We sell equipment to commercial kitchens and food shops, and our customers need a small wall-hung hand wash sink worked by the knee, with its own soap dispenser.
Staff must be able to rinse and leave without touching anything with clean hands.

1. Volume: 3,000 a year.
2. Size: no more than 400 mm wide, 550 mm high and 380 mm out from the wall, with the water outlet over the basin. One fitter hangs it alone, so no more than 7.5 kg.
3. Basin: at least 240 mm across and 90 mm deep. At least 75 mm of height between water outlet and rim, for hands and against backflow. The outlet must move aside by 100 mm or more for scrubbing.
4. Connections: the installer brings a G1/2 supply hose with a loose nut, cold or premixed water at 1.5 to 5 bar, and a trap with a 32 mm inlet pipe for a G1 1/4 waste. Flow at 3 bar: 5 to 7 L/min.
5. Knee: no more than 60 N at 3 bar, wherever the knee lands on the front. Water stops by itself within a second of the knee leaving, without banging the pipes.
6. Soap: takes a whole 500 ml refill bottle, gives 0.8 to 1.5 ml a press at no more than 25 N, and shows when it runs low.
7. Abuse without lasting damage: 300 N leaning on the rim, 250 N from a knee, 100 N from a hand on the water outlet or the soap press.
8. Hygiene: daily washdown with kitchen cleaners. The wall is protected to 300 mm above the rim. No open joints above the rim where dirt collects.
9. Service: the tap's wearing parts come out with the sink still on the wall.
10. Making: we're a stainless sheet-metal shop. We pay for press tools only where a flat, folded shape won't do, and sinks are assembled by hand, one at a time.

The designer's answer:

**What the brief comes down to**

The hard cases are the knee and the leaning hand. A 300 N lean on the front edge, 337 mm from the wall, pulls on the upper wall screws 122 mm above the wall plate's foot: 300 × 337 / 122 = 830 N, or about 450 N a screw with the sink's own weight. A knee has to open the valve with 60 N, yet may push with 250 N.

**Fitting basin, spout and soap into 330 mm**

1. The body is 330 mm square and 170 mm high. The bowl is round, 272 mm across and 105 mm deep. A square bowl of that width would leave 29 mm strips of deck, too narrow for a spout nut with a 32 mm flange. The round one frees the corners.
2. The spout stands in the right rear corner, 177 mm from the bowl's axis, and reaches 178 mm, so water falls in the middle. The dispenser hangs on the backsplash at the left.
3. Deck, bowl, sides and backsplash are 304 stainless, 1 mm thick. They weigh about 3.5 kg together. At 1.5 mm they would add 1.8 kg and break the 7.5 kg limit. Thicker sheet goes only where load gathers: 3 mm in the wall plate and spout bracket, 2 mm in the valve plate, 1.5 mm in the knee panel.

**Turning a knee into 5 mm of valve stroke**

4. Most of the front is a panel hung near its top, 136 mm above its lower edge. Hinged at the bottom, it would give a low knee no lever.
5. The valve lies beside the bowl, 51 mm below the pivots. A knee near mid-panel, 64 mm below them, has a ratio of 1.25. In the middle of the body, the valve would fit only under the bowl, at least 85 mm below the pivots. The ratio would drop to 0.75 and the knee force would rise by two thirds.
6. If the valve took the abuse load, 250 N at the lower edge would put 250 × 136 / 51 = 670 N on its stem. So two arms on the panel meet the valve plate after 5 mm of stroke, with 1 mm left in the button. They strike near the plate's welded ends, where it bends least.
7. The panel's weight lays it on the valve button with about 1 N, and in normal use nothing stops it on its way out. No sheet-metal tolerance can therefore hold the valve open.

**Shutting without a bang**

8. Water pressure and spring both press the washer on its seat. The spring (1.1 mm wire, 9.9 mm mean diameter, 6 coils, G = 73 GPa) gives 2.3 N/mm: 16 N shut, 28 N open. At 3 bar the 10 mm seat adds 24 N, so opening takes 40 / 1.25 = 32 N at mid-panel, plus seal friction.
9. A bare spring would shut in milliseconds. At 6 L/min a 13 mm supply pipe runs at 0.75 m/s, and stopping that at once makes a surge of about 10 bar. A 14 mm piston on the stem therefore drives its water through a 0.4 mm hole: about 0.63 ml at 1.5 ml/s, or 0.4 s. A cone on the stem throttles the end of the stroke.
10. Stem, spring, seals and seat form one cartridge. The panel lifts by about 78 degrees and the cartridge unscrews from the front.
11. The tightest open section is round the stem's neck in the 8 mm seat: 50 − 16 = 34 mm², more than a 6 mm bore. The 6 L/min aerator sets the flow.

**A spout that turns and stays put**

12. The spout is an 18 × 1.5 mm brass tube, brazed to a spigot that turns on two O-rings. A split ring under the collar nut holds it down. A 100 N hand gives 17.8 N m, or about 84 MPa at the spigot's ring groove. One millimetre of deck can't carry that moment, so the spout's nut also clamps the 3 mm bracket. Free to turn all the way, the spout could be left pointing outside the bowl, and the next knee would wet the floor, where someone may slip. So two claws on the spigot meet two dogs in the base 35 degrees to either side, and the outlet stays over the bowl. A hand pushing sideways also gives 17.8 N m, or 1.6 kN on each claw: about 170 MPa on its face and at its root, against a yield of 220 in half-hard bar. Brazing would soften the claws too far for that, so the spigot's foot stands in water meanwhile. The nut's friction alone can't be trusted with that, so two flats under the base sit in deck and bracket. Each takes about 1.5 kN near one end, and 2 mm of its 14 mm width is enough to carry it.

**Soap**

13. A 14 mm piston with a 7 mm stroke sweeps 1.08 ml. Two duckbill valves hold the soap at rest. A slot in the case shows the lower part of the translucent reservoir.
14. The button is acetal, because its hooks hold the spring's preload for good and polypropylene would creep.

**How each family is made**

- Deck, sides, knee panel, wall plate, valve plate and bracket: laser cut and folded, with no dedicated tools. Weld flanges must be reachable by both electrodes.
- Bowl, backsplash and strainer: pressed, since folds can't make them. They need generous radii, and drain and screw holes are pierced after forming.
- Valve and spout fittings: turned from brass bar, the stem from 303 stainless. Seal bores need lead-ins and threads need reliefs. The spout's claws, the dogs in its base and the flats under it are milled.
- Spout tube: bent over a mandrel. Piston and split ring: cut from acetal bar and sheet. Springs: coiled from stainless wire.
- Case, lid, back plate, reservoir, barrel, nozzle and soap button: injection moulded, with draft and slides for side openings.
- Bought: O-rings, lip seals, hose, waste body, trap nut, check valves, aerator insert, clinch nuts and screws.

**Order of assembly**

1. Press in the clinch nuts. Weld the bowl into the deck and grind the seam flush.
2. Spot weld bracket, wall plate, valve plate and sides, then the deck on top, with a plug shaped like the spout's key through deck and bracket to line up their holes. Fill the corners and passivate.
3. Build the cartridge, with a 2 mm pin through guide and stem to hold the stem while button and nut are tightened. Screw it into the body and test with air.
4. Key the valve into its plate, outlet down, and tighten the back nut. Hang the knee panel.
5. Set the spout's base with its flats in the deck and tighten its nut. Fit spout, aerator, hose and waste.
6. Bed the backsplash in silicone, screw it to the deck and fill the groove.
7. Fit back plate, case, reservoir with pump, button and lid.
8. On site: hang on two keyholes, lock with two lower screws and one behind the soap case, which lifts off, seal the rim, then connect.

**Check against the brief**

- Size: met, 350 × 500 mm and 337 mm from the wall.
- Mass: not shown. I estimate 6.8 kg of the 7.5 with the hinged panel, but the larger one may add 0.7 kg with its links and lever and so take up all that is left. Its weight has to be worked out, and metal cut away elsewhere if the sum passes 7.5 kg; then the sink is to be weighed.
- Basin: met, 272 mm across and 105 mm deep.
- Outlet: met, about 90 mm above the rim. It moves 2 × 178 × sin 17.5° = 107 mm aside in the 35 degrees to either stop.
- Connections: met, G1/2 and G1 1/4. Tightness at 5 bar: to be tested.
- Flow: 6 L/min by the aerator's rating; to be tested.
- Knee force: **missed on the upper part**, and on the fixed posts and skirt round the panel. I estimate 35 to 45 N at mid-panel with friction, but more than 60 N from about 90 mm above the lower edge. A higher pivot has no room under the skirt. Before release the panel must instead cover the whole front and move straight in on parallel links, joined across the sink so that a knee at the right still opens the valve at the left, with a lever that keeps the ratio of 1.25: by the same estimate 45 N everywhere, plus the links' friction. The links, the lever, the stops and the way to the cartridge have to be worked out, then force and return tested.
- Closing: 0.4 s calculated; time and surge to be tested.
- Clean hands: met in the way it works, since the knee alone runs the water and the soap is pressed before the rinse.
- Soap volume: met, about 545 ml to the brim.
- Dose: 1.08 ml swept, which meets the target on a slow press. Trapped air shortens a quick one; to be tested.
- Soap force: the spring reaches 15 N, about 18 N with friction; to be tested, with the button's return.
- Soap level: met, the slot shows it from 53 down to 7 mm above the reservoir's floor.
- 300 N on the rim: to be tested. I estimate 165 MPa against a yield of 230, but only with the deck's corner reliefs welded shut. The rear skirt and the backsplash's lap are the other places to watch.
- 250 N knee: to be tested. At the lower edge the lip sees about 160 MPa.
- 100 N hand: to be tested. The spout's spigot, stops and key bear it by calculation, but the deck and bracket under it and the soap press aren't worked out.
- Wall protection: met, 330 mm above the rim.
- Joints above the rim: met in the steelwork, ground flush or filled with silicone, and at the spout's collar, where an O-ring 0.8 mm below the mouth closes the 0.15 mm gap round the turning tube. **Missed at the soap dispenser**, which has open gaps round its button and case and at its level slot; the case lifts off for cleaning. Before release these gaps must be closed, with the case still free to lift off and air still let in to the reservoir. The button's seal may drag by no more than 3 N, since the spring brings the button home with only 13 mm × 0.73 N/mm = 9.5 N, less 3 N of friction and the pull of the soap.
- Kitchen cleaners: to be tested on the plastics and the chrome.
- Service: met with the hinged panel; still to be shown with the one that moves straight in.
- Volume: not shown. Three pressed pieces and seven moulded ones need tools, whose cost at 3,000 a year has to be worked out, as has the time for assembly by hand.

One weak point remains. The soap nozzle stands over the deck's corner, so drips land there and must be wiped. Before release the nozzle must reach over the bowl, unless the buyer accepts the wiping, which we have still to ask.

The changes required before release aren't in the model yet: it still has the hinged panel, and the open gaps and short nozzle at the soap dispenser.

design.py (build123d, millimetres) builds the pieces and their assembly, and ends with product, the parts list, where each made piece names the folder of its shop programs. Its other words: bodies: what moves as one, the first standing still; joins: how the copies of a body hold; joints: a tree, each at 0 in the pose drawn; holds_by: the pair that keeps a setting, or hand, or load; stops: copies that meet at the end of a range; followers: pushed along until they touch; springs: their two ends; order: each copy with the way it comes from, and how far; show: about six seconds of the product at work; stands: false if it is held, hung or bolted down; mounted: what a wall, door or bench holds; comes_out: pulls right out; limbs: a latch, tab or flap that bends as part of its piece; carries: the load of its use; yearly: how many are made in a year; spec: the ratings, loads, sizes and flows of such a product. Part 1 of 2:

FILE: design.py
"""Wall-hung hand wash sink with knee panel, swivel spout and soap dispenser."""
from math import acos, atan, cos, degrees, hypot, radians, tan

from build123d import *

CUT = Mode.SUBTRACT

# Standard threads: major diameter, pitch
G12, G38, G114 = (20.955, 1.814), (16.662, 1.337), (41.91, 2.309)  # G1/2, G3/8, G1 1/4
M3, M4, M6, M22, M24 = (3, 0.5), (4, 0.7), (6, 1), (22, 1), (24, 1)
PIPE_RELIEF_D, PIPE_RELIEF = 18.2, 2.8  # thread relief for G1/2

# Body
SHEET, PANEL_T, PLATE, HEAVY = 1, 1.5, 2, 3  # thicknesses
FOLD_R = {SHEET: 1, PANEL_T: 1.5, PLATE: 2, HEAVY: 4}  # inside radius of the bends
HALF, RIM_Z, SKIRT, CORNER_GAP = 165, 170, 24, 0.2
INNER = HALF - SHEET
POST_X, POST_DEPTH, NOTCH_Z, NOTCH_DEPTH = 139.5, 24, (140.5, RIM_Z - SKIRT), 7
SIDE_TOP, SIDE_FLAT, SIDE_TAB = RIM_Z - 2 * SHEET, INNER - 2 * SHEET, 72  # a tab carries the rear skirt
FOOT_W = 12  # the side's lower edge is folded in, out of the knee's way
BOWL_D, BOWL_RIM_R, BOWL_DRAFT = 272, 4, 3
BOWL_SEAM_D = 283  # the bowl is welded into the deck and ground flush
BOWL_DEPTH, BOWL_R, DRAIN_D, RECESS_D, RECESS = 105, 92, 45, 64, 3  # bowl floor for a G1 1/4 waste
SPLASH_W, SPLASH_TOP, SPLASH_RIM, SPLASH_SLOPE, SPLASH_R, SPLASH_FOOT_R = 350, 500, 10, 30, 17, 12  # stands plumb, its rim sealed to the wall
SPLASH_SCREWS, SPLASH_SCREW_Z, CLINCH_D, SMALL_CLINCH_D = (-82, 0, 82), 156, 6.4, 4.2  # holes for M5 and M3 clinch nuts
WALL_GAP, WALL_PLATE_Z, WALL_LIP, WELD_FLANGE = 7, (4, 144), 20, 28
WALL_Y = HALF + WALL_GAP
WALL_HOLE_X, KEYHOLE_Z, LOCK_Z, KEYHOLE, PIPE_WINDOW = 142, 112, 24, (15, 6.6, 14), (220, 80)  # for 6 mm wall screws with 14 mm flange heads
DIMPLE_Z, DIMPLE_D, DIMPLE_HOLE = 440, 16, 5.5  # a 5 mm wall screw holds the backsplash behind the dispenser
BRACKET_L, BRACKET_H, BRACKET_CLEAR = 70, 22, 3.5  # stiffens the deck under the spout

# Knee panel
PANEL_HALF, PANEL_Y, PANEL_Z, EAR_HALF, EAR_Z = 137.5, -161, (1, 148), 138.5, NOTCH_Z[0]
PANEL_FLANGE_TOP = EAR_Z - PANEL_T
PANEL_LIP, PANEL_FLANGE, LUG_R, STOP_R = 16, 20, 7, 12  # stiffening lips, side flanges, pivot lugs and the noses of the stop arms
POST_Y = -INNER + POST_DEPTH
PIVOT_Y, PIVOT_Z, PIVOT_HOLE = -149, 137, 8.3  # pivots, behind the panel's weight, which so lies on the valve button
PIVOT_D, PIVOT_L, BUSH_D, BUSH_L, BUSH_BORE = 8, 4.4, 13, 6, 5.2  # flanged bushes

# Push valve, beside the bowl and the waste; measured forward from the face of its plate
VALVE_X, VALVE_Z, VALVE_L, STROKE = -122, 86, 76, 5
VALVE_TRAVEL = STROKE + 1  # the panel stops before the button bottoms
VALVE_Y = PANEL_Y + PANEL_T + VALVE_L
BRIDGE_Z, BRIDGE_H, BRIDGE_LIP, MOUNT_X, MOUNT_TOP, MOUNT_RELIEF = 44, 40, 16, -100, 106, 4
BODY_AF, BODY_L, KEY_D, KEY_AF, KEY_L, KEY_PLAY = 30, 44, 26, 22, 1.8, 0.3
INLET_L, INLET_D, CHAMBER, CHAMBER_D, SEAT_BORE = 22, 11, 1, 16.5, 18
OUTLET, OUTLET_D, NIPPLE_D, NIPPLE_SEAT, NIPPLE_END = 24.5, 8, 11, 11, 27
SEAT, ORIFICE_D, SEAT_RIM_D, SEAT_RIM, SEAT_RING, SEAT_LAP = 12.5, 8, 10, 1, 15.75, 1.5
SLEEVE, SLEEVE_D, PORT, PORT_D, PORTS = 18, 17.5, 22, 4.5, 4
DAMPER, DAMPER_D, DAMPER_END, BLEED, BLEED_D = 28.5, 14, 35.5, 34.7, 0.4  # the dashpot shuts the valve in about half a second
GUIDE_HOLES = [(BLEED_D, BLEED, 0), *[(PORT_D, PORT, 360 / PORTS * (n + 0.5)) for n in range(PORTS)]]  # diameter, place, angle
GUIDE_IN, GUIDE_OUT, GUIDE_AF, GUIDE_NECK_D, GLAND_D, GLAND = 36.5, 50, 24, 20.4, 22.8, 2.2
STEM_D, STEM_RING, STEM_NECK_D, STEM_TAIL, STEM_THREAD = 6, 43.7, 4.5, 3.2, 6
STEM_PIN_D = 2  # a pin through two of the guide's ports and this hole holds the stem while button and nut are tightened
THROTTLE_LAND, THROTTLE_L, THROTTLE_TIP = 0.5, 2.5, 7.2
WASHER_BORE, WASHER_D, WASHER_T, SEAT_SQUEEZE, HEAD_D, HEAD_T, HEAD_RIM = 5, 12, 3, 0.4, 13.6, 1.5, 2.2
HEAD = SEAT + SEAT_SQUEEZE - WASHER_T
CUP_BORE, CUP_L, CUP_LAND = 10, 3, 1.2  # U-cup seals of the dashpot and the soap pump
SPRING_ROOM_D, SPRING_FROM, SPRING_TO, VALVE_BUTTON_AF, DOME_R = 12, 46, 64, 17, 30
SMALL_RELIEF, FINE_RELIEF = 1.6, 2  # behind M3 and M4, and M24 threads
BODY_TAP, BUTTON_TAP, BUTTON_DRILL = GUIDE_IN - 1.5, SPRING_TO + STEM_THREAD + 1.2, SPRING_TO + STEM_THREAD + 3.2
KNEE_SWING = round(degrees(atan(STROKE / (PIVOT_Z - VALVE_Z))), 1)
SKIRT_EDGE = (PIVOT_Y + INNER, RIM_Z - SKIRT - PIVOT_Z)  # the panel lifts to this edge, for work on the valve
KNEE_LIFT = round(degrees(atan(SKIRT_EDGE[1] / SKIRT_EDGE[0]) + acos((PIVOT_Y - PANEL_Y) / hypot(*SKIRT_EDGE))) - 0.1, 1)
STOP_Y = PIVOT_Y + (VALVE_Y - STOP_R - PIVOT_Y) / cos(radians(KNEE_SWING)) - (PIVOT_Z - BRIDGE_Z) * tan(radians(KNEE_SWING))

# Spout, measured up from the seat of its base
SPOUT_XY, SPOUT_TURN, SEAL_T = 125, 225, 1
BASE_AF, BASE_HEX, COLLAR_D, COLLAR_CONE, COLLAR_TOP, COLLAR_TOP_D = 32, 6.5, 27.5, 18, 24, 22.5
BASE_TOP, SHANK_L, SOCKET_D, JOURNAL_D, GROOVE_D, GROOVES = 15, 32, 16, 15.9, 12.6, (5.5, 10.5)
SHANK_LAND, SHANK_BORE, SOCKET_FLOOR, SPIGOT_BORE, SPIGOT_LAP, NOSE_BORE, SHELL_BORE = 4.5, 8, -1.2, 8, 10, 15, 18.5
SPOUT_STOP, SPIGOT_FOOT, DOG_TOP, CLAW_D, CLAW = 35, 2.5, 2.3, 13.8, 70  # the claws clear the corners that a 2 mm cutter leaves beside the dogs
DOG = 180 - 2 * SPOUT_STOP - CLAW  # angle of each dog
WIPER, WIPER_D, WIPER_W = 22.3, 20.7, 1.8  # groove for the collar's O-ring
RING_D, RING_BORE, RING_GAP, RING_T, RING_PLAY = 22.4, 13.7, 12.6, 2, 0.25  # the ring fills the collar nut and can't spread in it
TUBE_D, TUBE_WALL, TUBE_FOOT, BEND_R = 18, 1.5, 19, 36
RISER, FIRST_BEND, ARM, SECOND_BEND, TUBE_END = 23, 58, 123, 117, 7
NOSE_L, NOSE_SOCKET, NOSE_CONE, SHELL_D, SHELL_L = 8.5, 6.5, 3, 24, 17
INSERT_L, GASKET_GAP, SHELL_TAP, COLLAR_TAP = 8.3, 1.7, -1.5, BASE_TOP + 0.5

# Waste and hose
STRAINER_D, STRAINER_DEPTH, BOLT_HOLE, STRAINER_HOLES = 62, 7, 6.6, (6, 8, 11.5)  # holes: count, diameter, radius of their circle
DRAIN_Z = RIM_Z - BOWL_DEPTH - RECESS
WASTE_Z, WASTE_L = DRAIN_Z - SHEET - 2.5, 40
WASTE_TAKE_UP = 2  # the nut stays clear of the strainer, so that the bolt draws the gasket tight
WASTE_BOSS = DRAIN_Z - STRAINER_DEPTH - WASTE_TAKE_UP - WASTE_Z
HOSE_D, HOSE_BORE, HOSE_Z, HOSE_R, ELBOW, ELBOW_R = 12, 8, 12, 45, 25, 15

# Soap dispenser, measured from the middle of its lower rear edge
SOAP_X, SOAP_Z, WALL, DRAFT, FINE_DRAFT = -117, 331, 2, 1, 0.5
CASE_BACK_W, CASE_FRONT_W, CASE_DEPTH, CASE_R, CASE_PANEL_W = 95, 84, 80, 11, 61
SEAM_Z, SEAM_SLOPE, FLOOR_SLOPE, LID_H, LID_R = 149.5, 6, 11, 7, 5
RAIL_TOP, BACK_GAP, LID_BACK = 72, 3.2, (-1.7, -3)
SLOT_X, SLOT_Z, SLOT_W = 20, (60, 106), 4
BUTTON_W, BUTTON_Y, BUTTON_SKIRT, DISH_D, DISH, NOTCH_W, PUMP_Z = 33.6, -89.5, 13, 25, 2, 34.4, 33
DOVETAIL_W, BACK_PLATE_Z, SOAP_SCREWS = 87, (20, RAIL_TOP - WALL), ((-33.5, 63.5), (33.5, 63.5))
TANK_Z, TANK_WALL, TANK_LIP, HOOK_Y, BARB = 51.5, 1.2, 2.5, -66, 2.2
PUMP_Y, BARREL_BORE, BARREL_END, BARREL_MOUTH, PUMP_STROKE = -38, 14, -46, -72, 7
RISER_D, RISER_FOOT, PLUG_D, PLUG_L, PASSAGE_D, PRESS = 13.5, 17, 10, 6, 7.5, 0.08
TANK_OUTLET, NOZZLE_L, NOZZLE_BORE, HOOK_W = 6.5, 7, 3.5, 8
PISTON_D, PISTON_L, PISTON_ROD_D, PISTON_RING, POCKET_D, POCKET_L = 13.8, 22, 6, 2, 7.5, 15
KNURL_L = 5.5  # the piston's rod is knurled where it is pressed into the button
PLUG_TAPER, PLUG_BARB, PLUG_BARB_W, PLUG_WINDOW = 1 / 50, 0.45, 4.5, (2.2, 4.3)  # the pump's plugs snap into windows of their sockets
PLUG_PLAY = 0.2  # the sockets end short of the plugs' shoulders, so that the barbs can click in
BEAD_X, BEAD_Y, BEAD_L, BEAD_SILL = 21, {-1: -80.5, 1: -3.2}, 14, 1.05  # beads on the reservoir's front and rear rim hold the lid
TONGUE_W, TONGUE_Z, TONGUE_SLIT, SILL_Z, TONGUE_BARB = 10, (36, 61), 1.5, 56, 0.8  # the back plate's catch
PISTON_Y = BARREL_END - PUMP_STROKE
FLOOR = Plane.XY.rotated((-FLOOR_SLOPE, 0, 0))
SEAM = Plane(Location((0, 0, SEAM_Z), (SEAM_SLOPE, 0, 0)))
BEADS = [Location((x, y, SEAM_Z + y * tan(radians(SEAM_SLOPE))), (0, 0, 90 * s)) for s, y in BEAD_Y.items() for x in (-BEAD_X, BEAD_X)]  # at their tips, x outward


def rod(d, z0, z1, mode=Mode.ADD):
    with Locations((0, 0, (z0 + z1) / 2)):
        Cylinder(d / 2, abs(z1 - z0), mode=mode)


def cone(d0, d1, z0, z1, mode=Mode.ADD):
    with Locations((0, 0, (z0 + z1) / 2)):
        Cone(d0 / 2, d1 / 2, z1 - z0, mode=mode)


def block(xs, ys, zs, mode=Mode.ADD):
    with Locations(tuple(sum(v) / 2 for v in (xs, ys, zs))):
        Box(*(abs(b - a) for a, b in (xs, ys, zs)), mode=mode)


def rims(part, *places):
    """The round edges at the given (diameter, height)."""
    circles = part.edges().filter_by(GeomType.CIRCLE)
    return [e for e in circles for d, z in places if abs(2 * e.radius - d) + (e.arc_center - Vector(0, 0, z)).length < 0.01]


def hexagon(af, z0, z1):
    """Hexagon with its corners chamfered at both ends."""
    with BuildPart() as p:
        rod(af * 1.16, z0, z1)
        chamfer(p.edges().filter_by(GeomType.CIRCLE), af * 0.07)
        with BuildSketch(Plane.XY.offset(z0)):
            RegularPolygon(af / 2, 6, major_radius=False)
        extrude(amount=z1 - z0, mode=Mode.INTERSECT)
    return p.part


def section(points, t, radii):
    """Section of sheet along its middle line."""
    with BuildSketch() as s:
        with BuildLine():
            FilletPolyline(*points, radius=radii)
        trace(line_width=t)
    return s.sketch


def folded(plane, points, t, start, end):
    """Sheet folded along a middle line in the plane, from start to end along the plane's normal."""
    with BuildPart() as p:
        with BuildSketch(plane.offset(start)):
            add(section(points, t, FOLD_R[t] + t / 2))
        extrude(amount=end - start, dir=plane.z_dir)
    return p.part


# ---- Sheet metal

def make_deck():
    """The small reliefs at the four corners are TIG filled and dressed, and drawn open"""
    mid, top, flat, low = HALF - SHEET / 2, RIM_Z - SHEET / 2, HALF - 2 * SHEET, RIM_Z - SKIRT
    with BuildPart() as p:
        for plane in (Plane.XZ, Plane.YZ):
            add(folded(plane, [(-mid, low), (-mid, top), (mid, top), (mid, low)], SHEET, -flat, flat))
        for s in (-1, 1):  # front and rear skirts lap the ends of the side skirts
            block((-HALF, HALF), (s * INNER, s * HALF), (low, SIDE_TOP))
            block((s * INNER, s * HALF), (CORNER_GAP - INNER, INNER - CORNER_GAP), (low, SIDE_TOP))
        with BuildSketch(Plane.XY.offset(RIM_Z)):
            Circle(BOWL_SEAM_D / 2)
            with Locations((SPOUT_XY, SPOUT_XY)):
                add(key_outline(KEY_PLAY))
        extrude(amount=-SHEET, mode=CUT)
        with BuildSketch(Plane.XZ.offset(-HALF)):
            with Locations(*[(x, SPLASH_SCREW_Z) for x in SPLASH_SCREWS]):
                Circle(CLINCH_D / 2)
        extrude(amount=SHEET, mode=CUT)
    return p.part


def bowl_line():
    """Middle line of the bowl from its axis to the seam, and the radii at its corners."""
    top, floor, r = -SHEET / 2, -BOWL_DEPTH - SHEET / 2, (BOWL_D + SHEET) / 2
    points = [(0, floor - RECESS), (RECESS_D / 2, floor - RECESS), (RECESS_D / 2 + 5, floor),
              (r - BOWL_DEPTH * tan(radians(BOWL_DRAFT)), floor), (r, top), (BOWL_SEAM_D / 2, top)]
    return points, [4, 4, BOWL_R, BOWL_RIM_R + SHEET / 2]


def make_bowl():
    points, radii = bowl_line()
    with BuildPart() as p:
        with BuildSketch(Plane.XZ):
            add(section(points, SHEET, radii))
        revolve(axis=Axis.Z)
        rod(DRAIN_D, -2 * BOWL_DEPTH, 0, CUT)
    return p.part


def make_right_side():
    mid, post = INNER - SHEET / 2, POST_X + SHEET / 2
    with BuildPart() as p:
        add(folded(Plane.XY, [(mid, SIDE_FLAT), (mid, -mid), (post, -mid), (post, POST_Y)], SHEET, 2 * SHEET, SIDE_TOP))
        add(folded(Plane.XY, [(SIDE_FLAT, -mid), (post, -mid), (post, POST_Y)], SHEET, 0, 2 * SHEET))
        add(folded(Plane.XY, [(mid, 0), (mid, mid), (INNER - SIDE_TAB, mid)], SHEET, RIM_Z - SKIRT, SIDE_TOP))
        add(folded(Plane.XZ, [(mid, FOOT_W), (mid, SHEET / 2), (INNER - FOOT_W, SHEET / 2)], SHEET, -SIDE_FLAT, SIDE_FLAT))
        block((INNER - FOOT_W, SIDE_FLAT), (SHEET + CORNER_GAP - INNER, 0), (0, SHEET))  # backs the post
        block((POST_X, POST_X + 2 * SHEET), (-INNER, NOTCH_DEPTH - INNER), NOTCH_Z, CUT)  # the post runs on behind this notch
        with BuildSketch(Plane.YZ.offset(POST_X)):
            with Locations((PIVOT_Y, PIVOT_Z)):
                Circle(CLINCH_D / 2)
        extrude(amount=SHEET, mode=CUT)
    return p.part


def make_left_side():
    return mirror(make_right_side(), Plane.YZ)


def wall_holes():
    """Keyholes, locking holes and the window for the pipes."""
    head, shank, drop = KEYHOLE
    with BuildSketch() as s:
        for x in (-WALL_HOLE_X, WALL_HOLE_X):
            with Locations((x, KEYHOLE_Z)):
                Circle(head / 2)
                SlotCenterPoint((0, drop / 2), (0, drop), shank)
            with Locations((x, LOCK_Z)):
                Circle(shank / 2)
        with Locations((0, sum(WALL_PLATE_Z) / 2)):
            RectangleRounded(*PIPE_WINDOW, 10)
    return s.sketch


def make_wall_plate():
    """Its top lip leads the pull of the wall screws into the sides."""
    x, y, z = INNER - SHEET - HEAVY / 2, WALL_Y - HEAVY / 2, WALL_PLATE_Z[1] - HEAVY / 2
    tip, r = INNER - WELD_FLANGE, FOLD_R[HEAVY] + HEAVY / 2
    with BuildPart() as p:
        add(folded(Plane.XY, [(-x, tip), (-x, y), (x, y), (x, tip)], HEAVY, WALL_PLATE_Z[0], z - r))
        add(folded(Plane.YZ, [(y, KEYHOLE_Z), (y, z), (WALL_Y - WALL_LIP, z)], HEAVY, r - x, x - r))
        block((SHEET - INNER, INNER - SHEET), (WALL_Y - WALL_LIP, y - r), (z - HEAVY / 2, z + HEAVY / 2))
        with BuildSketch(Plane.XZ.offset(-WALL_Y)):
            add(wall_holes())
        extrude(amount=HEAVY, mode=CUT)
    return p.part


def bracket_holes():
    """Tap hole, and room for the bowl's seam."""
    with BuildSketch() as s:
        Circle(BOWL_SEAM_D / 2 + BRACKET_CLEAR)
        with Locations((SPOUT_XY, SPOUT_XY)):
            add(key_outline(KEY_PLAY))
    return s.sketch


def make_spout_bracket():
    """Lies under the deck in the corner of the right side."""
    top, corner = RIM_Z - SHEET, INNER - SHEET
    start, end = corner - BRACKET_L, corner - HEAVY - FOLD_R[HEAVY]
    line = [(start, top - HEAVY / 2), (corner - HEAVY / 2, top - HEAVY / 2), (corner - HEAVY / 2, top - BRACKET_H)]
    with BuildPart() as p:
        add(folded(Plane.YZ, line, HEAVY, start, end))
        add(folded(Plane.XZ, line, HEAVY, -end, -start))
        with BuildSketch(Plane.XY.offset(top)):
            add(bracket_holes())
        extrude(amount=-HEAVY, mode=CUT)
    return p.part


def key_outline(play=0):
    """The two flats that key the valve to its plate, and the spout's base to the deck."""
    with BuildSketch() as s:
        Circle((KEY_D + play) / 2)
        Rectangle(2 * KEY_D, KEY_AF + play, mode=Mode.INTERSECT)
    return s.sketch


def make_valve_plate():
    """Z-section across the body, about the middle of its front face; its left end rises to carry the valve."""
    x, y, z = INNER - SHEET - PLATE / 2, PLATE / 2, (BRIDGE_H - PLATE) / 2
    flat_x, flat_z = x - 1.5 * PLATE, z - 1.5 * PLATE
    with BuildPart() as p:
        add(folded(Plane.YZ, [(PLATE - BRIDGE_LIP, z), (y, z), (y, 0)], PLATE, MOUNT_X + MOUNT_RELIEF, flat_x))
        add(folded(Plane.YZ, [(y, 0), (y, -z), (BRIDGE_LIP, -z)], PLATE, -flat_x, flat_x))
        add(folded(Plane.XY, [(-x, WELD_FLANGE), (-x, y), (x, y), (x, WELD_FLANGE)], PLATE, -flat_z, flat_z))
        add(folded(Plane.XY, [(-x, WELD_FLANGE), (-x, y), (MOUNT_X, y)], PLATE, flat_z, MOUNT_TOP - BRIDGE_Z))
        with BuildSketch(Plane.XZ):
            with Locations((VALVE_X, VALVE_Z - BRIDGE_Z)):
                add(key_outline(KEY_PLAY))
        extrude(amount=-PLATE, mode=CUT)
    return p.part


def make_knee_panel():
    x, y, lip, back = PANEL_HALF - PANEL_T / 2, PANEL_Y + PANEL_T / 2, PANEL_Y + PANEL_LIP, PANEL_Y + PANEL_FLANGE
    low, top, flat = PANEL_Z[0] + PANEL_T / 2, PANEL_Z[1] - PANEL_T / 2, PANEL_HALF - 2 * PANEL_T
    with BuildPart() as p:
        add(folded(Plane.YZ, [(lip, low), (y, low), (y, EAR_Z)], PANEL_T, -flat, flat))
        add(folded(Plane.YZ, [(y, EAR_Z), (y, top), (lip, top)], PANEL_T, -EAR_HALF, EAR_HALF))
        add(folded(Plane.XY, [(-x, back), (-x, y), (x, y), (x, back)], PANEL_T, PANEL_Z[0] + 2 * PANEL_T, PANEL_FLANGE_TOP))
        for s in (-1, 1):  # pivot lugs, and stop arms which meet the valve plate
            with BuildSketch(Plane.YZ.offset(s * x)):
                SlotCenterPoint(((back + STOP_Y) / 2, BRIDGE_Z), (STOP_Y, BRIDGE_Z), 2 * STOP_R)
                with Locations((PIVOT_Y, PIVOT_Z)):
                    Circle(LUG_R)
            extrude(amount=PANEL_T / 2, both=True)
        with BuildSketch(Plane.YZ):
            with Locations((PIVOT_Y, PIVOT_Z)):
                Circle(PIVOT_HOLE / 2)
        extrude(amount=PANEL_HALF, both=True, mode=CUT)
    return p.part

def splash_tray(under):
    """The backsplash's form, filled, up to a skin that lies so far under its face."""
    slope, wide = radians(SPLASH_SLOPE), 2 * SPLASH_RIM
    depth = wide * tan(slope) + under / cos(slope)
    with BuildPart() as p:
        with BuildSketch(Plane.XY.offset(-depth)):
            with Locations((0, SPLASH_TOP + SPLASH_RIM)):
                RectangleRounded(SPLASH_W + wide, SPLASH_TOP - 80, SPLASH_R + SPLASH_RIM, align=(Align.CENTER, Align.MAX))
        extrude(amount=depth - under, taper=90 - SPLASH_SLOPE)
        fillet(p.faces().sort_by(Axis.Z)[-1].edges(), 5 - under)
        deep, floor_d = WALL_GAP - SHEET, DIMPLE_D + 2 * under * tan(slope / 2)
        with Locations((SOAP_X, DIMPLE_Z, -under)):  # reaches back to the wall
            cone(floor_d, floor_d + 2 * deep / tan(slope), -deep, 0, CUT)
        floor, mouth = p.edges(Select.LAST).filter_by(GeomType.CIRCLE).sort_by(Axis.Z)
        fillet(floor, 4 + under)
        fillet(mouth, 5 - under)
    return p.part


def splash_outline():
    with BuildSketch() as s:
        with Locations((0, RIM_Z)):
            Rectangle(SPLASH_W, SPLASH_TOP - RIM_Z, align=(Align.CENTER, Align.MIN))
            fillet(s.vertices().group_by(Axis.Y)[-1], SPLASH_R)
            fillet(s.vertices().group_by(Axis.Y)[0], SPLASH_FOOT_R)
            Rectangle(SPLASH_W - 2 * SPLASH_FOOT_R, SKIRT, align=(Align.CENTER, Align.MAX))  # tongue behind the skirt
    return s.sketch


SPLASH_HOLES = [*[(5.5, (x, SPLASH_SCREW_Z, 0)) for x in SPLASH_SCREWS], *[(SMALL_CLINCH_D, (SOAP_X + x, SOAP_Z + z, 0)) for x, z in SOAP_SCREWS],
                (DIMPLE_HOLE, (SOAP_X, DIMPLE_Z, SHEET - WALL_GAP))]

def make_backsplash():
    with BuildPart() as p:
        add(splash_tray(0))
        add(splash_tray(SHEET), mode=CUT)
        extrude(splash_outline(), amount=SPLASH_RIM, both=True, mode=Mode.INTERSECT)
        for d, at in SPLASH_HOLES:
            with Locations(at):
                Hole(d / 2, SHEET)
    return p.part


def sealant_bead():
    """Fills the groove between the deck's rear fold and the backsplash, flush with the deck."""
    r = FOLD_R[SHEET] + SHEET
    with BuildPart() as p:
        with BuildSketch(Plane.YZ):
            Rectangle(0.8 * r, 0.8 * r, align=Align.MAX)
            with Locations((-r, -r)):
                Circle(r, mode=CUT)
        extrude(amount=HALF - r, both=True)
    return p.part


def strainer_line():
    top, floor = SHEET / 2, SHEET / 2 - STRAINER_DEPTH
    return [(0, floor), (DRAIN_D / 2 - 4, floor), (DRAIN_D / 2 - 2, top), (STRAINER_D / 2, top)], [3, 3]


def make_strainer():
    (points, radii), (count, d, r) = strainer_line(), STRAINER_HOLES
    with BuildPart() as p:
        with BuildSketch(Plane.XZ):
            add(section(points, SHEET, radii))
        revolve(axis=Axis.Z)
        Hole(BOLT_HOLE / 2)
        with PolarLocations(r, count):
            Hole(d / 2)
    return p.part


def make_pivot_bush():
    """Screwed tight against the post; its flange keeps the panel in the middle."""
    with BuildPart() as p:
        rod(PIVOT_D, 0, PIVOT_L)
        rod(BUSH_D, PIVOT_L, BUSH_L)
        rod(BUSH_BORE, 0, BUSH_L, CUT)
        chamfer(rims(p, (PIVOT_D, 0), (BUSH_D, BUSH_L)), 0.2)
    return p.part


# ---- Push valve

def pipe_shank(length, shoulder=0):
    """G1/2 male shank below a shoulder."""
    rod(PIPE_RELIEF_D, shoulder - PIPE_RELIEF, shoulder)
    rod(G12[0], -length, shoulder - PIPE_RELIEF)


def make_valve_body():
    """The G1/2 inlet shank takes the supply hose; seat, stem and guide unscrew from the front as one cartridge."""
    with BuildPart() as p:
        add(hexagon(BODY_AF, 0, BODY_L))
        extrude(key_outline(), amount=-KEY_L)
        pipe_shank(INLET_L, -KEY_L)
        rod(INLET_D, -INLET_L, CHAMBER, CUT)
        rod(CHAMBER_D, CHAMBER, BODY_L, CUT)
        rod(SEAT_BORE, SEAT + SEAT_RIM - 0.2, BODY_L, CUT)
        rod(M22[0] - M22[1], SLEEVE, BODY_L, CUT)
        rod(M22[0], BODY_TAP, BODY_L, CUT)
        rod(GLAND_D, BODY_L - GLAND, BODY_L, CUT)
        chamfer(rims(p, (G12[0], -INLET_L)), 1.2)
        chamfer(rims(p, (SEAT_BORE, SLEEVE)), 0.6)
        chamfer(rims(p, (GLAND_D, BODY_L)), 0.3)
        with Locations(Location((0, 0, OUTLET), (90, 0, 0))):
            rod(OUTLET_D, 0, BODY_AF, CUT)
            rod(NIPPLE_D, NIPPLE_SEAT, BODY_AF, CUT)
            cone(0, NIPPLE_D, NIPPLE_SEAT - 0.3 * NIPPLE_D, NIPPLE_SEAT, CUT)
    return p.part


def make_outlet_nipple():
    with BuildPart() as p:
        rod(NIPPLE_D - 0.1, NIPPLE_SEAT, BODY_AF / 2 + 2)
        rod(G38[0], BODY_AF / 2 + 2, NIPPLE_END)  # G3/8 for the hose
        rod(OUTLET_D, 0, NIPPLE_END, CUT)
        chamfer(rims(p, (G38[0], NIPPLE_END), (G38[0], BODY_AF / 2 + 2)), 1)
    return p.part


def make_valve_seat():
    """Plugs the guide's sleeve, and is shut in between it and a step of the body."""
    d = SEAT_BORE - 0.1
    with BuildPart() as p:
        rod(SEAT_RIM_D, SEAT, SLEEVE)
        rod(d, SEAT + SEAT_RIM, SLEEVE)
        rod(DAMPER_D - 0.1, SLEEVE, SLEEVE + SEAT_LAP)
        add(Pos(0, 0, SEAT_RING - 1.05) * ring(15.6, SEAT_BORE, 2.1), mode=CUT)  # O-ring groove
        rod(ORIFICE_D, SEAT, SLEEVE + SEAT_LAP, CUT)
        chamfer(rims(p, (SEAT_RIM_D, SEAT), (ORIFICE_D, SEAT)), 0.2)
        chamfer(rims(p, (d, SEAT + SEAT_RIM), (DAMPER_D - 0.1, SLEEVE + SEAT_LAP)), 0.3)
    return p.part


def make_valve_guide():
    """Its sleeve is the dashpot's cylinder: as the valve shuts, the water in front of the piston leaves by the bleed hole."""
    with BuildPart() as p:
        add(hexagon(GUIDE_AF, BODY_L, GUIDE_OUT))
        rod(GUIDE_NECK_D, BODY_L - GLAND, BODY_L)
        rod(M22[0], GUIDE_IN, BODY_L - GLAND)
        rod(SLEEVE_D, SLEEVE, GUIDE_IN)
        rod(DAMPER_D, SLEEVE, DAMPER_END, CUT)
        rod(STEM_D, DAMPER_END, GUIDE_OUT, CUT)
        rod(SPRING_ROOM_D, SPRING_FROM, GUIDE_OUT, CUT)
        chamfer(rims(p, (M22[0], GUIDE_IN)), 0.7)
        chamfer(rims(p, (STEM_D, DAMPER_END), (DAMPER_D, SLEEVE)), 0.5)
        for d, z, turn in GUIDE_HOLES:
            with Locations(Rot(0, 0, turn) * Location((0, 0, z), (-90, 0, 0))):
                rod(d, 0, SLEEVE_D, CUT)
    return p.part


def make_valve_stem():
    """The nut on its tail clamps the seat washer against the throttle cone, which cuts the flow off gently."""
    d, throttle, tip = STEM_D - 0.06, ORIFICE_D - 0.06, SPRING_TO + STEM_THREAD
    lip = DAMPER + CUP_LAND + CUP_L + 0.4
    with BuildPart() as p:
        rod(M3[0], STEM_TAIL, HEAD - SMALL_RELIEF)
        rod(2.3, HEAD - SMALL_RELIEF, HEAD)
        rod(WASHER_BORE, HEAD, SEAT)
        rod(throttle, SEAT, SEAT + THROTTLE_LAND)
        cone(throttle, THROTTLE_TIP, SEAT + THROTTLE_LAND, SEAT + THROTTLE_L)
        rod(STEM_NECK_D, SEAT + THROTTLE_L, DAMPER)
        rod(DAMPER_D - 0.2, DAMPER, DAMPER + CUP_LAND)  # piston, grooved for the U-cup
        rod(CUP_BORE, DAMPER, lip)
        rod(DAMPER_D - 1.5, lip, lip + 1)
        rod(d, lip, STEM_RING - 1)
        rod(3.5, STEM_RING - 1, STEM_RING + 1)  # O-ring groove
        rod(d, STEM_RING + 1, SPRING_TO)
        rod(3, SPRING_TO, SPRING_TO + SMALL_RELIEF)
        rod(M4[0], SPRING_TO + SMALL_RELIEF, tip)
        chamfer(rims(p, (M4[0], tip), (M3[0], STEM_TAIL), (d, SPRING_TO)), 0.4)
        with Locations(Plane.XZ * Pos(0, PORT)):
            Hole(STEM_PIN_D / 2)
    return p.part


def make_washer_cup():
    """Backs the seat washer and holds its rim."""
    with BuildPart() as p:
        rod(HEAD_D, HEAD - HEAD_T, HEAD + HEAD_RIM)
        rod(WASHER_D, HEAD, HEAD + HEAD_RIM, CUT)
        rod(M3[0] + 0.1, HEAD - HEAD_T, HEAD, CUT)
        chamfer(rims(p, (HEAD_D, HEAD - HEAD_T)), 0.5)
    return p.part


def make_valve_button():
    with BuildPart() as p:
        add(hexagon(VALVE_BUTTON_AF, GUIDE_OUT + VALVE_TRAVEL, VALVE_L + 1))
        with Locations((0, 0, VALVE_L - DOME_R)):
            Sphere(DOME_R, mode=Mode.INTERSECT)
        rod(SPRING_ROOM_D, 0, SPRING_TO, CUT)
        rod(M4[0], SPRING_TO, BUTTON_TAP, CUT)
        rod(M4[0] - M4[1], SPRING_TO, BUTTON_DRILL, CUT)
    return p.part


def ring(bore, d, t):
    with BuildPart() as p:
        rod(d, 0, t)
        rod(bore, 0, t, CUT)
    return p.part


VALVE_SPRING = dict(wire=1.1, outer=11, active_coils=6, free_length=25, fitted_length=SPRING_TO - SPRING_FROM)
PUMP_SPRING = dict(wire=0.7, outer=7, active_coils=12, free_length=35, fitted_length=POCKET_L + PUMP_STROKE)


def coil(wire, outer, fitted_length, **_):
    return ring(outer - 2 * wire, outer, fitted_length)


def make_valve_spring():
    return coil(**VALVE_SPRING)


def make_pump_spring():
    return coil(**PUMP_SPRING)


# ---- Spout

def claws(d, angle, z0, z1):
    """Two opposite sectors of a ring round the spout's waterway, about the x axis."""
    x = 2 * d
    y = x * tan(radians(angle / 2))
    with BuildPart() as p:
        with BuildSketch(Plane.XY.offset(z0)):
            Circle(d / 2)
            Circle(SPIGOT_BORE / 2, mode=CUT)
            for s in (-1, 1):
                Polygon((0, 0), (s * x, s * y), (-s * x, s * y), align=None, mode=CUT)
        extrude(amount=z1 - z0)
    return p.part


def make_spout_base():
    """Its G1/2 shank passes through the deck and takes back nut and hose."""
    with BuildPart() as p:
        add(hexagon(BASE_AF, 0, BASE_HEX))
        rod(22, BASE_HEX, BASE_TOP)
        rod(M24[0], BASE_HEX + FINE_RELIEF, BASE_TOP - 1)
        extrude(key_outline(), amount=-SHANK_LAND)  # sits in deck and bracket, and centres the seal
        pipe_shank(SHANK_L, -SHANK_LAND)
        rod(SHANK_BORE, -SHANK_L, SOCKET_FLOOR, CUT)
        rod(SOCKET_D, SOCKET_FLOOR, BASE_TOP, CUT)
        add(Rot(0, 0, SPOUT_TURN + 90) * claws(SOCKET_D + 1, DOG, SOCKET_FLOOR, DOG_TOP))  # dogs that stop the spout
        chamfer(rims(p, (G12[0], -SHANK_L)), 1.2)
        chamfer(rims(p, (M24[0], BASE_TOP - 1), (SOCKET_D, BASE_TOP)), 0.6)
    return p.part


def make_collar_nut():
    with BuildPart() as p:
        rod(COLLAR_D, BASE_HEX, COLLAR_CONE)
        cone(COLLAR_D, COLLAR_TOP_D, COLLAR_CONE, COLLAR_TOP)
        rod(TUBE_D + 0.3, BASE_HEX, COLLAR_TOP, CUT)
        rod(M24[0] - M24[1], BASE_HEX, BASE_TOP + RING_T + RING_PLAY, CUT)
        rod(M24[0], BASE_HEX, COLLAR_TAP, CUT)
        rod(WIPER_D, WIPER - WIPER_W / 2, WIPER + WIPER_W / 2, CUT)
        chamfer(rims(p, (COLLAR_D, BASE_HEX), (TUBE_D + 0.3, COLLAR_TOP)), 0.4)
    return p.part


def make_spout_spigot():
    """Turns in the base, and is brazed into the tube."""
    lap_d, top = TUBE_D - 2 * TUBE_WALL - 0.1, TUBE_FOOT + SPIGOT_LAP
    with BuildPart() as p:
        rod(JOURNAL_D, SPIGOT_FOOT, TUBE_FOOT)
        add(claws(CLAW_D, CLAW, SOCKET_FLOOR + 0.2, SPIGOT_FOOT))
        rod(TUBE_D, BASE_TOP + RING_T, TUBE_FOOT)
        rod(lap_d, TUBE_FOOT, top)
        for root, z, width in [(GROOVE_D, z - 1.35, 2.7) for z in GROOVES] + [(RING_BORE - 0.2, BASE_TOP - RING_PLAY, RING_T + RING_PLAY)]:
            add(Pos(0, 0, z) * ring(root, TUBE_D, width), mode=CUT)
        rod(SPIGOT_BORE, SPIGOT_FOOT, top, CUT)
        chamfer(rims(p, (JOURNAL_D, SPIGOT_FOOT), (lap_d, top)), 0.5)
    return p.part


def ring_outline():
    with BuildSketch() as s:
        Circle(RING_D / 2)
        Circle(RING_BORE / 2, mode=CUT)
        Rectangle(RING_D, RING_GAP, align=(Align.MIN, Align.CENTER), mode=CUT)
    return s.sketch


def make_split_ring():
    with BuildPart() as p:
        extrude(ring_outline(), amount=RING_T)
    return p.part


def spout_line():
    """Centre line of the tube, in the plane of its bends."""
    with BuildLine() as path:
        riser = Line((0, TUBE_FOOT), (0, TUBE_FOOT + RISER))
        first = JernArc(riser @ 1, riser % 1, BEND_R, -FIRST_BEND)
        arm = Line(first @ 1, first @ 1 + (first % 1) * ARM)
        second = JernArc(arm @ 1, arm % 1, BEND_R, -SECOND_BEND)
        Line(second @ 1, second @ 1 + (second % 1) * TUBE_END)
    return Plane.XZ * path.wire()


def make_spout_tube():
    with BuildPart() as p:
        with BuildSketch(Plane.XY.offset(TUBE_FOOT)):
            Circle(TUBE_D / 2)
            Circle(TUBE_D / 2 - TUBE_WALL, mode=CUT)
        sweep(path=spout_line())
    return p.part


def make_spout_nose():
    """M22 x 1 male for a standard aerator; z = 0 is its sealing face."""
    with BuildPart() as p:
        rod(M22[0], 0, NOSE_L - NOSE_CONE)
        cone(M22[0], TUBE_D + 1.5, NOSE_L - NOSE_CONE, NOSE_L)
        rod(NOSE_BORE, 0, NOSE_L, CUT)
        rod(TUBE_D + 0.1, NOSE_L - NOSE_SOCKET, NOSE_L, CUT)
        chamfer(rims(p, (M22[0], 0)), 0.6)
    return p.part


def make_aerator_shell():
    top = NOSE_L - NOSE_CONE
    with BuildPart() as p:
        rod(SHELL_D, top - SHELL_L, top)
        rod(SHELL_BORE, top - SHELL_L, top, CUT)
        rod(M22[0] - M22[1], -GASKET_GAP - INSERT_L, top, CUT)
        rod(M22[0], SHELL_TAP, top, CUT)
        chamfer(rims(p, (SHELL_D, top - SHELL_L)), 0.8)
        chamfer(rims(p, (SHELL_D, top)), 0.3)
    return p.part


# ---- Soap dispenser

def case_body(inset, back=-BACK_GAP, back_r=1):
    """The case's plan, drawn in by inset, as a long prism that opens upward by the draft."""
    high = SEAM_Z + 20 - RAIL_TOP
    flare = (CASE_BACK_W - CASE_FRONT_W) / 2 / CASE_DEPTH
    with BuildPart() as p:
        with BuildSketch(Plane.XY.offset(RAIL_TOP + high)):
            x = CASE_BACK_W / 2 + back * flare
            Polygon((-CASE_FRONT_W / 2, -CASE_DEPTH), (CASE_FRONT_W / 2, -CASE_DEPTH), (x, back), (-x, back), align=None)
            offset(amount=high * tan(radians(DRAFT)) - inset, kind=Kind.INTERSECTION)
        extrude(amount=-RAIL_TOP - high - 10, taper=DRAFT)
        corners = p.edges().filter_by(lambda e: e.length > SEAM_Z).sort_by(Axis.Y)
        fillet(corners[:2], CASE_R - inset)
        fillet(p.edges().filter_by(lambda e: e.length > SEAM_Z).sort_by(Axis.Y)[-2:], back_r)
    return p.part


def dovetail(play):
    """The channel between the case's rails, less play; it widens downward."""
    x, land, low = DOVETAIL_W / 2, 0.8 - BACK_GAP, -10
    with BuildPart() as p:
        with BuildSketch(Plane.XY.offset(low)):
            Polygon((-x, land), (-x, -BACK_GAP), (x, -BACK_GAP), (x, land), (x + 2 * land, -land), (-x - 2 * land, -land), align=None)
            offset(amount=(RAIL_TOP - low) * tan(radians(DRAFT)) - play, kind=Kind.INTERSECTION)
        extrude(amount=BACK_PLATE_Z[1] - low, taper=DRAFT)
    return p.part


def rib(xs, ys):
    """Rib in the case, from the reservoir's floor down."""
    with BuildPart() as p:
        with BuildSketch(Plane.XY.offset(-1)):
            with Locations((sum(xs) / 2, sum(ys) / 2)):
                grow = 2 * (TANK_Z + 1) * tan(radians(FINE_DRAFT))
                Rectangle(abs(xs[1] - xs[0]) + grow, abs(ys[1] - ys[0]) + grow)
        extrude(amount=TANK_Z + 1, taper=FINE_DRAFT)
    return p.part


def case_room():
    """The inside of the case: two cheeks guide the button, a rib backs the pump, and all three carry the reservoir."""
    with BuildPart() as p:
        add(case_body(WALL))
        split(bisect_by=FLOOR.offset(WALL))
        fillet(p.faces().sort_by(Axis.Z)[0].edges(), 0.8)
        for s in (-1, 1):
            add(rib((s * (NOTCH_W / 2 + 0.5), s * (NOTCH_W / 2 + 1.6)), (-CASE_DEPTH, HOOK_Y - 0.2)), mode=CUT)
        add(rib((-0.5, 0.5), (PUMP_Y + RISER_D / 2 + 0.4, 0)), mode=CUT)
    return p.part


def case_windows():
    """Level slot and button notch."""
    with BuildPart() as p:
        with BuildSketch(Plane.XZ.offset(CASE_DEPTH - 2 * WALL)):
            with Locations((SLOT_X, sum(SLOT_Z) / 2)):
                RectangleRounded(SLOT_W, SLOT_Z[1] - SLOT_Z[0], 0.8)
            with Locations((0, PUMP_Z + NOTCH_W / 2)):
                RectangleRounded(NOTCH_W, 2 * NOTCH_W, 2.4, align=(Align.CENTER, Align.MAX))
        extrude(amount=40)
    return p.part


def floor_opening():
    """Open floor under button and nozzle."""
    with BuildPart() as p:
        block((-NOTCH_W / 2, NOTCH_W / 2), (2 * WALL - CASE_DEPTH, PUMP_Y + 5.5), (-20, PUMP_Z))
    return p.part


def catch_window():
    """In the rear wall, for the back plate's barb."""
    with BuildPart() as p:
        block((-TONGUE_W / 2 - 1, TONGUE_W / 2 + 1), (-BACK_GAP - 2 * WALL, 40), (SILL_Z, TONGUE_Z[1] + 1))
    return p.part


def make_case():
    with BuildPart() as p:
        add(case_body(0))
        with BuildPart():  # rails that reach back to the backsplash
            add(case_body(0, back=0, back_r=0.6))
            split(bisect_by=Plane.XY.offset(RAIL_TOP), keep=Keep.BOTTOM)
        with BuildPart():  # raised front panel
            add(case_body(-0.5))
            block((-CASE_PANEL_W / 2, CASE_PANEL_W / 2), (-2 * CASE_DEPTH, -CASE_DEPTH / 2), (-20, 2 * SEAM_Z), Mode.INTERSECT)
        split(bisect_by=FLOOR)
        split(bisect_by=SEAM, keep=Keep.BOTTOM)
        for void in (case_room(), dovetail(0), case_windows(), floor_opening(), catch_window()):
            add(void, mode=CUT)
    return p.part


def lid_body(inset, back):
    grow = (SEAM_Z - 5 - RAIL_TOP) * tan(radians(DRAFT))
    with BuildPart() as p:
        with BuildSketch(Plane.XY.offset(SEAM_Z - 15)) as s:
            front = -CASE_DEPTH - 0.5
            Polygon((-CASE_FRONT_W / 2, front), (CASE_FRONT_W / 2, front), (CASE_BACK_W / 2, back), (-CASE_BACK_W / 2, back), align=None)
            offset(amount=grow + 0.2 - inset, kind=Kind.INTERSECTION)
            fillet(s.vertices().group_by(Axis.Y)[0], CASE_R - inset)
        extrude(amount=30, taper=1)
        split(bisect_by=SEAM.offset(LID_H - inset), keep=Keep.BOTTOM)
        fillet(p.faces().sort_by(Axis.Z)[-1].edges().sort_by(Axis.Y)[:-1], LID_R - inset)
    return p.part

def lid_pockets():
    """Pockets in front and windows behind for the reservoir's beads, all open toward the back."""
    with BuildPart() as p:
        for x, y, z in (at.position for at in BEADS):
            block((x - BEAD_L / 2 - 1, x + BEAD_L / 2 + 1), (min(y - 0.2, -BACK_GAP - WALL), 40), (z + BEAD_SILL, z + TANK_LIP + 0.2))
    return p.part


def make_lid():
    with BuildPart() as p:
        add(lid_body(0, LID_BACK[0]))
        add(lid_body(WALL, LID_BACK[1]), mode=CUT)
        add(lid_pockets(), mode=CUT)
        split(bisect_by=SEAM)
    return p.part


def make_back_plate():
    with BuildPart() as p:
        add(dovetail(0.2))
        with BuildSketch(Plane.XZ.offset(BACK_GAP + 1)):
            with Locations((0, sum(BACK_PLATE_Z) / 2)):
                Rectangle(2 * DOVETAIL_W, BACK_PLATE_Z[1] - BACK_PLATE_Z[0])
        extrude(amount=-BACK_GAP - 1, taper=1, mode=Mode.INTERSECT)
        with BuildSketch(Plane.XZ):  # cored out behind, with a pad at each screw
            with Locations((0, sum(BACK_PLATE_Z) / 2)):
                RectangleRounded(DOVETAIL_W - 12, BACK_PLATE_Z[1] - BACK_PLATE_Z[0] - 5, 3)
            with Locations(*SOAP_SCREWS):
                Circle(6, mode=CUT)
        extrude(amount=1.2, mode=CUT)
        with BuildSketch(Plane.XZ):  # a slit frees the tongue, whose barb lets go of the case at a firm pull upward
            with Locations((0, TONGUE_Z[0])):
                Rectangle(TONGUE_W + 2 * TONGUE_SLIT, TONGUE_Z[1] - TONGUE_Z[0] + TONGUE_SLIT, align=(Align.CENTER, Align.MIN))
                Rectangle(TONGUE_W, TONGUE_Z[1] - TONGUE_Z[0], align=(Align.CENTER, Align.MIN), mode=CUT)
        extrude(amount=2 * BACK_GAP, mode=CUT)
        wall = -BACK_GAP - (RAIL_TOP - SILL_Z) * tan(radians(DRAFT))
        with BuildSketch(Plane.YZ):
            Polygon((wall + 0.4, SILL_Z - 0.2), (wall + 0.4, TONGUE_Z[1]), (wall - TONGUE_BARB, SILL_Z + 1.2), (wall - TONGUE_BARB, SILL_Z + 0.7), align=None)
        extrude(amount=TONGUE_W / 2, both=True)
        with Locations(Plane.XZ.offset(BACK_GAP)):
            with Locations(*SOAP_SCREWS):
                rod(3.4, -10, 0, CUT)
                cone(3.4, 8.4, -1.86, 0.64, CUT)
    return p.part


def tank_room():
    with BuildPart() as p:
        add(case_body(WALL + 0.3 + TANK_WALL, back_r=2))
        split(bisect_by=Plane.XY.offset(TANK_Z + TANK_WALL))
        fillet(p.faces().sort_by(Axis.Z)[0].edges(), 1)
    return p.part

def plug():
    """A tight plug of the pump, from its root along z, with two square-backed barbs."""
    r, (ledge, end) = (PLUG_D + PRESS) / 2, PLUG_WINDOW
    with BuildPart() as p:
        with BuildSketch(Plane.XZ):
            Polygon((0, ledge), (r + PLUG_BARB, ledge), (r + PLUG_BARB, ledge + 0.4), (r - 0.1, end - 0.1), (0, end - 0.1), align=None)
        revolve(axis=Axis.Z)
        block((-PLUG_D, PLUG_D), (-PLUG_BARB_W / 2, PLUG_BARB_W / 2), (0, PLUG_L), Mode.INTERSECT)
        cone(2 * r, 2 * r - PLUG_L * PLUG_TAPER, 0, PLUG_L)
    return p.part


def make_reservoir():
    """Its rim stands above the case and holds the lid."""
    with BuildPart() as p:
        add(case_body(WALL + 0.3, back_r=2 + TANK_WALL))
        with BuildSketch(*[Plane(at * Rot(90, 0, 0)) for at in BEADS]):
            Polygon((-2, 0), (0, 1.6), (0, 1.8), (-2, 3.8), align=None)
        extrude(amount=BEAD_L / 2, both=True)
        split(bisect_by=Plane.XY.offset(TANK_Z))
        split(bisect_by=SEAM.offset(TANK_LIP), keep=Keep.BOTTOM)
        fillet(p.faces().sort_by(Axis.Z)[0].edges(), 1 + TANK_WALL)
        add(tank_room(), mode=CUT)
        with Locations((0, PUMP_Y)):
            add(Location((0, 0, TANK_Z), (180, 0, 0)) * plug())
            rod(TANK_OUTLET, 0, SEAM_Z, CUT)
    return p.part


def barrel_bore():
    """Cylinder and its port, along -y from the pump's middle."""
    end, mouth = PUMP_Y - BARREL_END, PUMP_Y - BARREL_MOUTH
    wide = BARREL_BORE + 2 * (mouth - end) * tan(radians(FINE_DRAFT))
    with BuildPart() as p:
        with Locations(Plane.XZ):
            cone(BARREL_BORE, wide, end, mouth)
            cone(wide - 0.1, wide + 1, mouth - 1.5, mouth)
            rod(5, 0, end)
    return p.part


def barrel_windows():
    """Through the sides of both sockets, for the plugs' barbs."""
    with BuildPart() as p:
        for s in (-1, 1):
            for mouth, way in ((RISER_FOOT, 1), (TANK_Z, -1)):
                block((s * (PLUG_D / 2 - 0.7), s * PLUG_D), (-80, PLUG_D), [mouth - PUMP_Z + way * z for z in PLUG_WINDOW])
    return p.part


def make_pump_barrel():
    top, foot, end = TANK_Z - PUMP_Z, RISER_FOOT - PUMP_Z, PUMP_Y - BARREL_END
    with BuildPart() as p:
        cone(RISER_D, RISER_D - 0.5, 0, top - PLUG_PLAY)
        cone(RISER_D - 0.5, RISER_D, foot + PLUG_PLAY, 0)
        with Locations(Plane.XZ):
            rod(BARREL_BORE + 2 * WALL, end - 1, PUMP_Y - BARREL_MOUTH)
            cone(8, BARREL_BORE + 2 * WALL, end - 3, end - 1)
        add(barrel_bore(), mode=CUT)
        cone(PASSAGE_D - 0.3, PASSAGE_D + 0.2, 0, top, CUT)
        cone(PASSAGE_D + 0.2, PASSAGE_D - 0.3, foot, 0, CUT)
        deep = PLUG_L + 1  # each socket takes a plug and a check valve's flange, which seals the joint
        cone(PLUG_D - deep * PLUG_TAPER, PLUG_D, top - deep, top, CUT)
        cone(PLUG_D, PLUG_D - deep * PLUG_TAPER, foot, foot + deep, CUT)
        add(barrel_windows(), mode=CUT)
    return p.part


def make_nozzle():
    with BuildPart() as p:
        add(plug())
        rod(RISER_D - 0.5, -1.5, 0)
        cone(6, PLUG_D, -NOZZLE_L, -1.5)
        cone(PASSAGE_D - 0.3, PASSAGE_D, -1.5, PLUG_L, CUT)
        cone(NOZZLE_BORE, PASSAGE_D - 0.3, -NOZZLE_L, -1.5, CUT)
    return p.part


def make_piston():
    end = PISTON_Y - BUTTON_Y - DISH - WALL
    with BuildPart() as p:
        rod(PISTON_D, 0, PISTON_L)
        rod(PISTON_ROD_D + PRESS, PISTON_L, end)
        add(Pos(0, 0, PISTON_RING - 0.2) * ring(CUP_BORE, 20, CUP_L + 0.4), mode=CUT)
        rod(POCKET_D, 0, POCKET_L, CUT)
        chamfer(rims(p, (PISTON_D, 0), (PISTON_ROD_D + PRESS, end)), 0.5)
    return p.part


def button_room():
    with BuildPart() as p:
        with BuildSketch(Plane.XY.offset(-BUTTON_SKIRT)):
            RectangleRounded(BUTTON_W - 3, BUTTON_W - 3, 1.2)
        extrude(amount=BUTTON_SKIRT - WALL, taper=1)
        fillet(p.faces().sort_by(Axis.Z)[-1].edges(), 0.8)
    return p.part


def dish(lower):
    r = (DISH_D ** 2 / 4 + DISH ** 2) / (2 * DISH)
    with BuildPart() as p:
        with Locations((0, 0, r - DISH)):
            Sphere(r + lower)
    return p.part


def make_soap_button():
    """z = 0 is its face."""
    catch, x = BUTTON_Y - HOOK_Y, BUTTON_W / 2
    with BuildPart() as p:
        with BuildSketch(Plane.XY.offset(-BUTTON_SKIRT)):
            RectangleRounded(BUTTON_W, BUTTON_W, 2.2)
        extrude(amount=BUTTON_SKIRT, taper=1)
        fillet(p.faces().sort_by(Axis.Z)[-1].edges(), 1.5)
        with BuildPart(mode=CUT):
            add(button_room())
            add(dish(WALL), mode=CUT)
        cone(PISTON_ROD_D + 2.8, PISTON_ROD_D + 3.2, -DISH - WALL - 5.5, -DISH)
        rod(PISTON_ROD_D, -BUTTON_SKIRT, -DISH - WALL, CUT)
        add(dish(0), mode=CUT)
        with BuildPart():  # snap hooks
            with BuildSketch(Plane.XZ):
                Polygon((x - 1.5, -BUTTON_SKIRT), (x - 1.2, catch - 4), (x - 0.3, catch - 4), (x + BARB, catch - 0.5), (x + BARB, catch),
                        (x + 0.1, catch), (x, -BUTTON_SKIRT), align=None)
                mirror(about=Plane.YZ)
            extrude(amount=HOOK_W, both=True)
            with BuildSketch(Plane.XY.offset(-BUTTON_SKIRT)):
                Rectangle(2 * BUTTON_W, HOOK_W)
            extrude(amount=-20, taper=1, mode=Mode.INTERSECT)
    return p.part


# ---- Bought parts

def o_ring(bore, cord):
    with BuildPart() as p:
        Torus((bore + cord) / 2, cord / 2)
    return p.part


def lip_seal():
    """U-cup, open toward -z."""
    inner, outer = CUP_BORE / 2, BARREL_BORE / 2
    with BuildPart() as p:
        with BuildSketch(Plane.XZ):
            Polygon((inner, 0), (inner + 0.5, 0), (inner + 0.9, 2), (outer - 0.2, 0), (outer + 0.35, 0), (outer - 0.1, 1.2), (outer - 0.3, CUP_L), (inner, CUP_L), align=None)
        revolve(axis=Axis.Z)
    return p.part


def lock_nut(d, af, hex_h, height):
    with BuildPart() as p:
        add(hexagon(af, 0, hex_h))
        cone(0.94 * af, 0.8 * af, hex_h, height)
        rod(d, 0, height, CUT)
    return p.part


def back_nut():
    """G1/2 flanged back nut."""
    with BuildPart() as p:
        add(hexagon(26, 0, 8))
        rod(32, 0, 2)
        rod(G12[0], 0, 8, CUT)
    return p.part


def clinch_nut(d=5, shank=CLINCH_D, body=8.7, height=2):
    with BuildPart() as p:
        rod(body, 0, height)
        rod(shank, -0.9, 0)
        rod(d, -1, height, CUT)
    return p.part


def cap_screw():
    with BuildPart() as p:
        rod(8.5, 0, 5)
        rod(5, -10, 0)
        with BuildSketch(Plane.XY.offset(5)):
            RegularPolygon(2, 6, major_radius=False)
        extrude(amount=-2.5, mode=CUT)
    return p.part


def pan_screw(d, length, head_d, head_h):
    with BuildPart() as p:
        rod(head_d, 0, head_h)
        fillet(rims(p, (head_d, head_h)), 0.6 * head_h)
        rod(d, -length, 0)
        for turn in (0, 90):
            with Locations(Location((0, 0, head_h), (0, 0, turn))):
                Box(d, 1, head_h, mode=CUT)
    return p.part


def countersunk_screw():
    with BuildPart() as p:
        cone(3, 6.72, -1.86, 0)
        rod(3, -8, -1.86)
        with BuildSketch():
            RegularPolygon(1, 6, major_radius=False)
        extrude(amount=-1.3, mode=CUT)
    return p.part


def aerator_insert():
    with BuildPart() as p:
        rod(20.8, -INSERT_L, 0)
        Hole(1.5)
        with PolarLocations(5, 6):
            Hole(1.5)
    return p.part
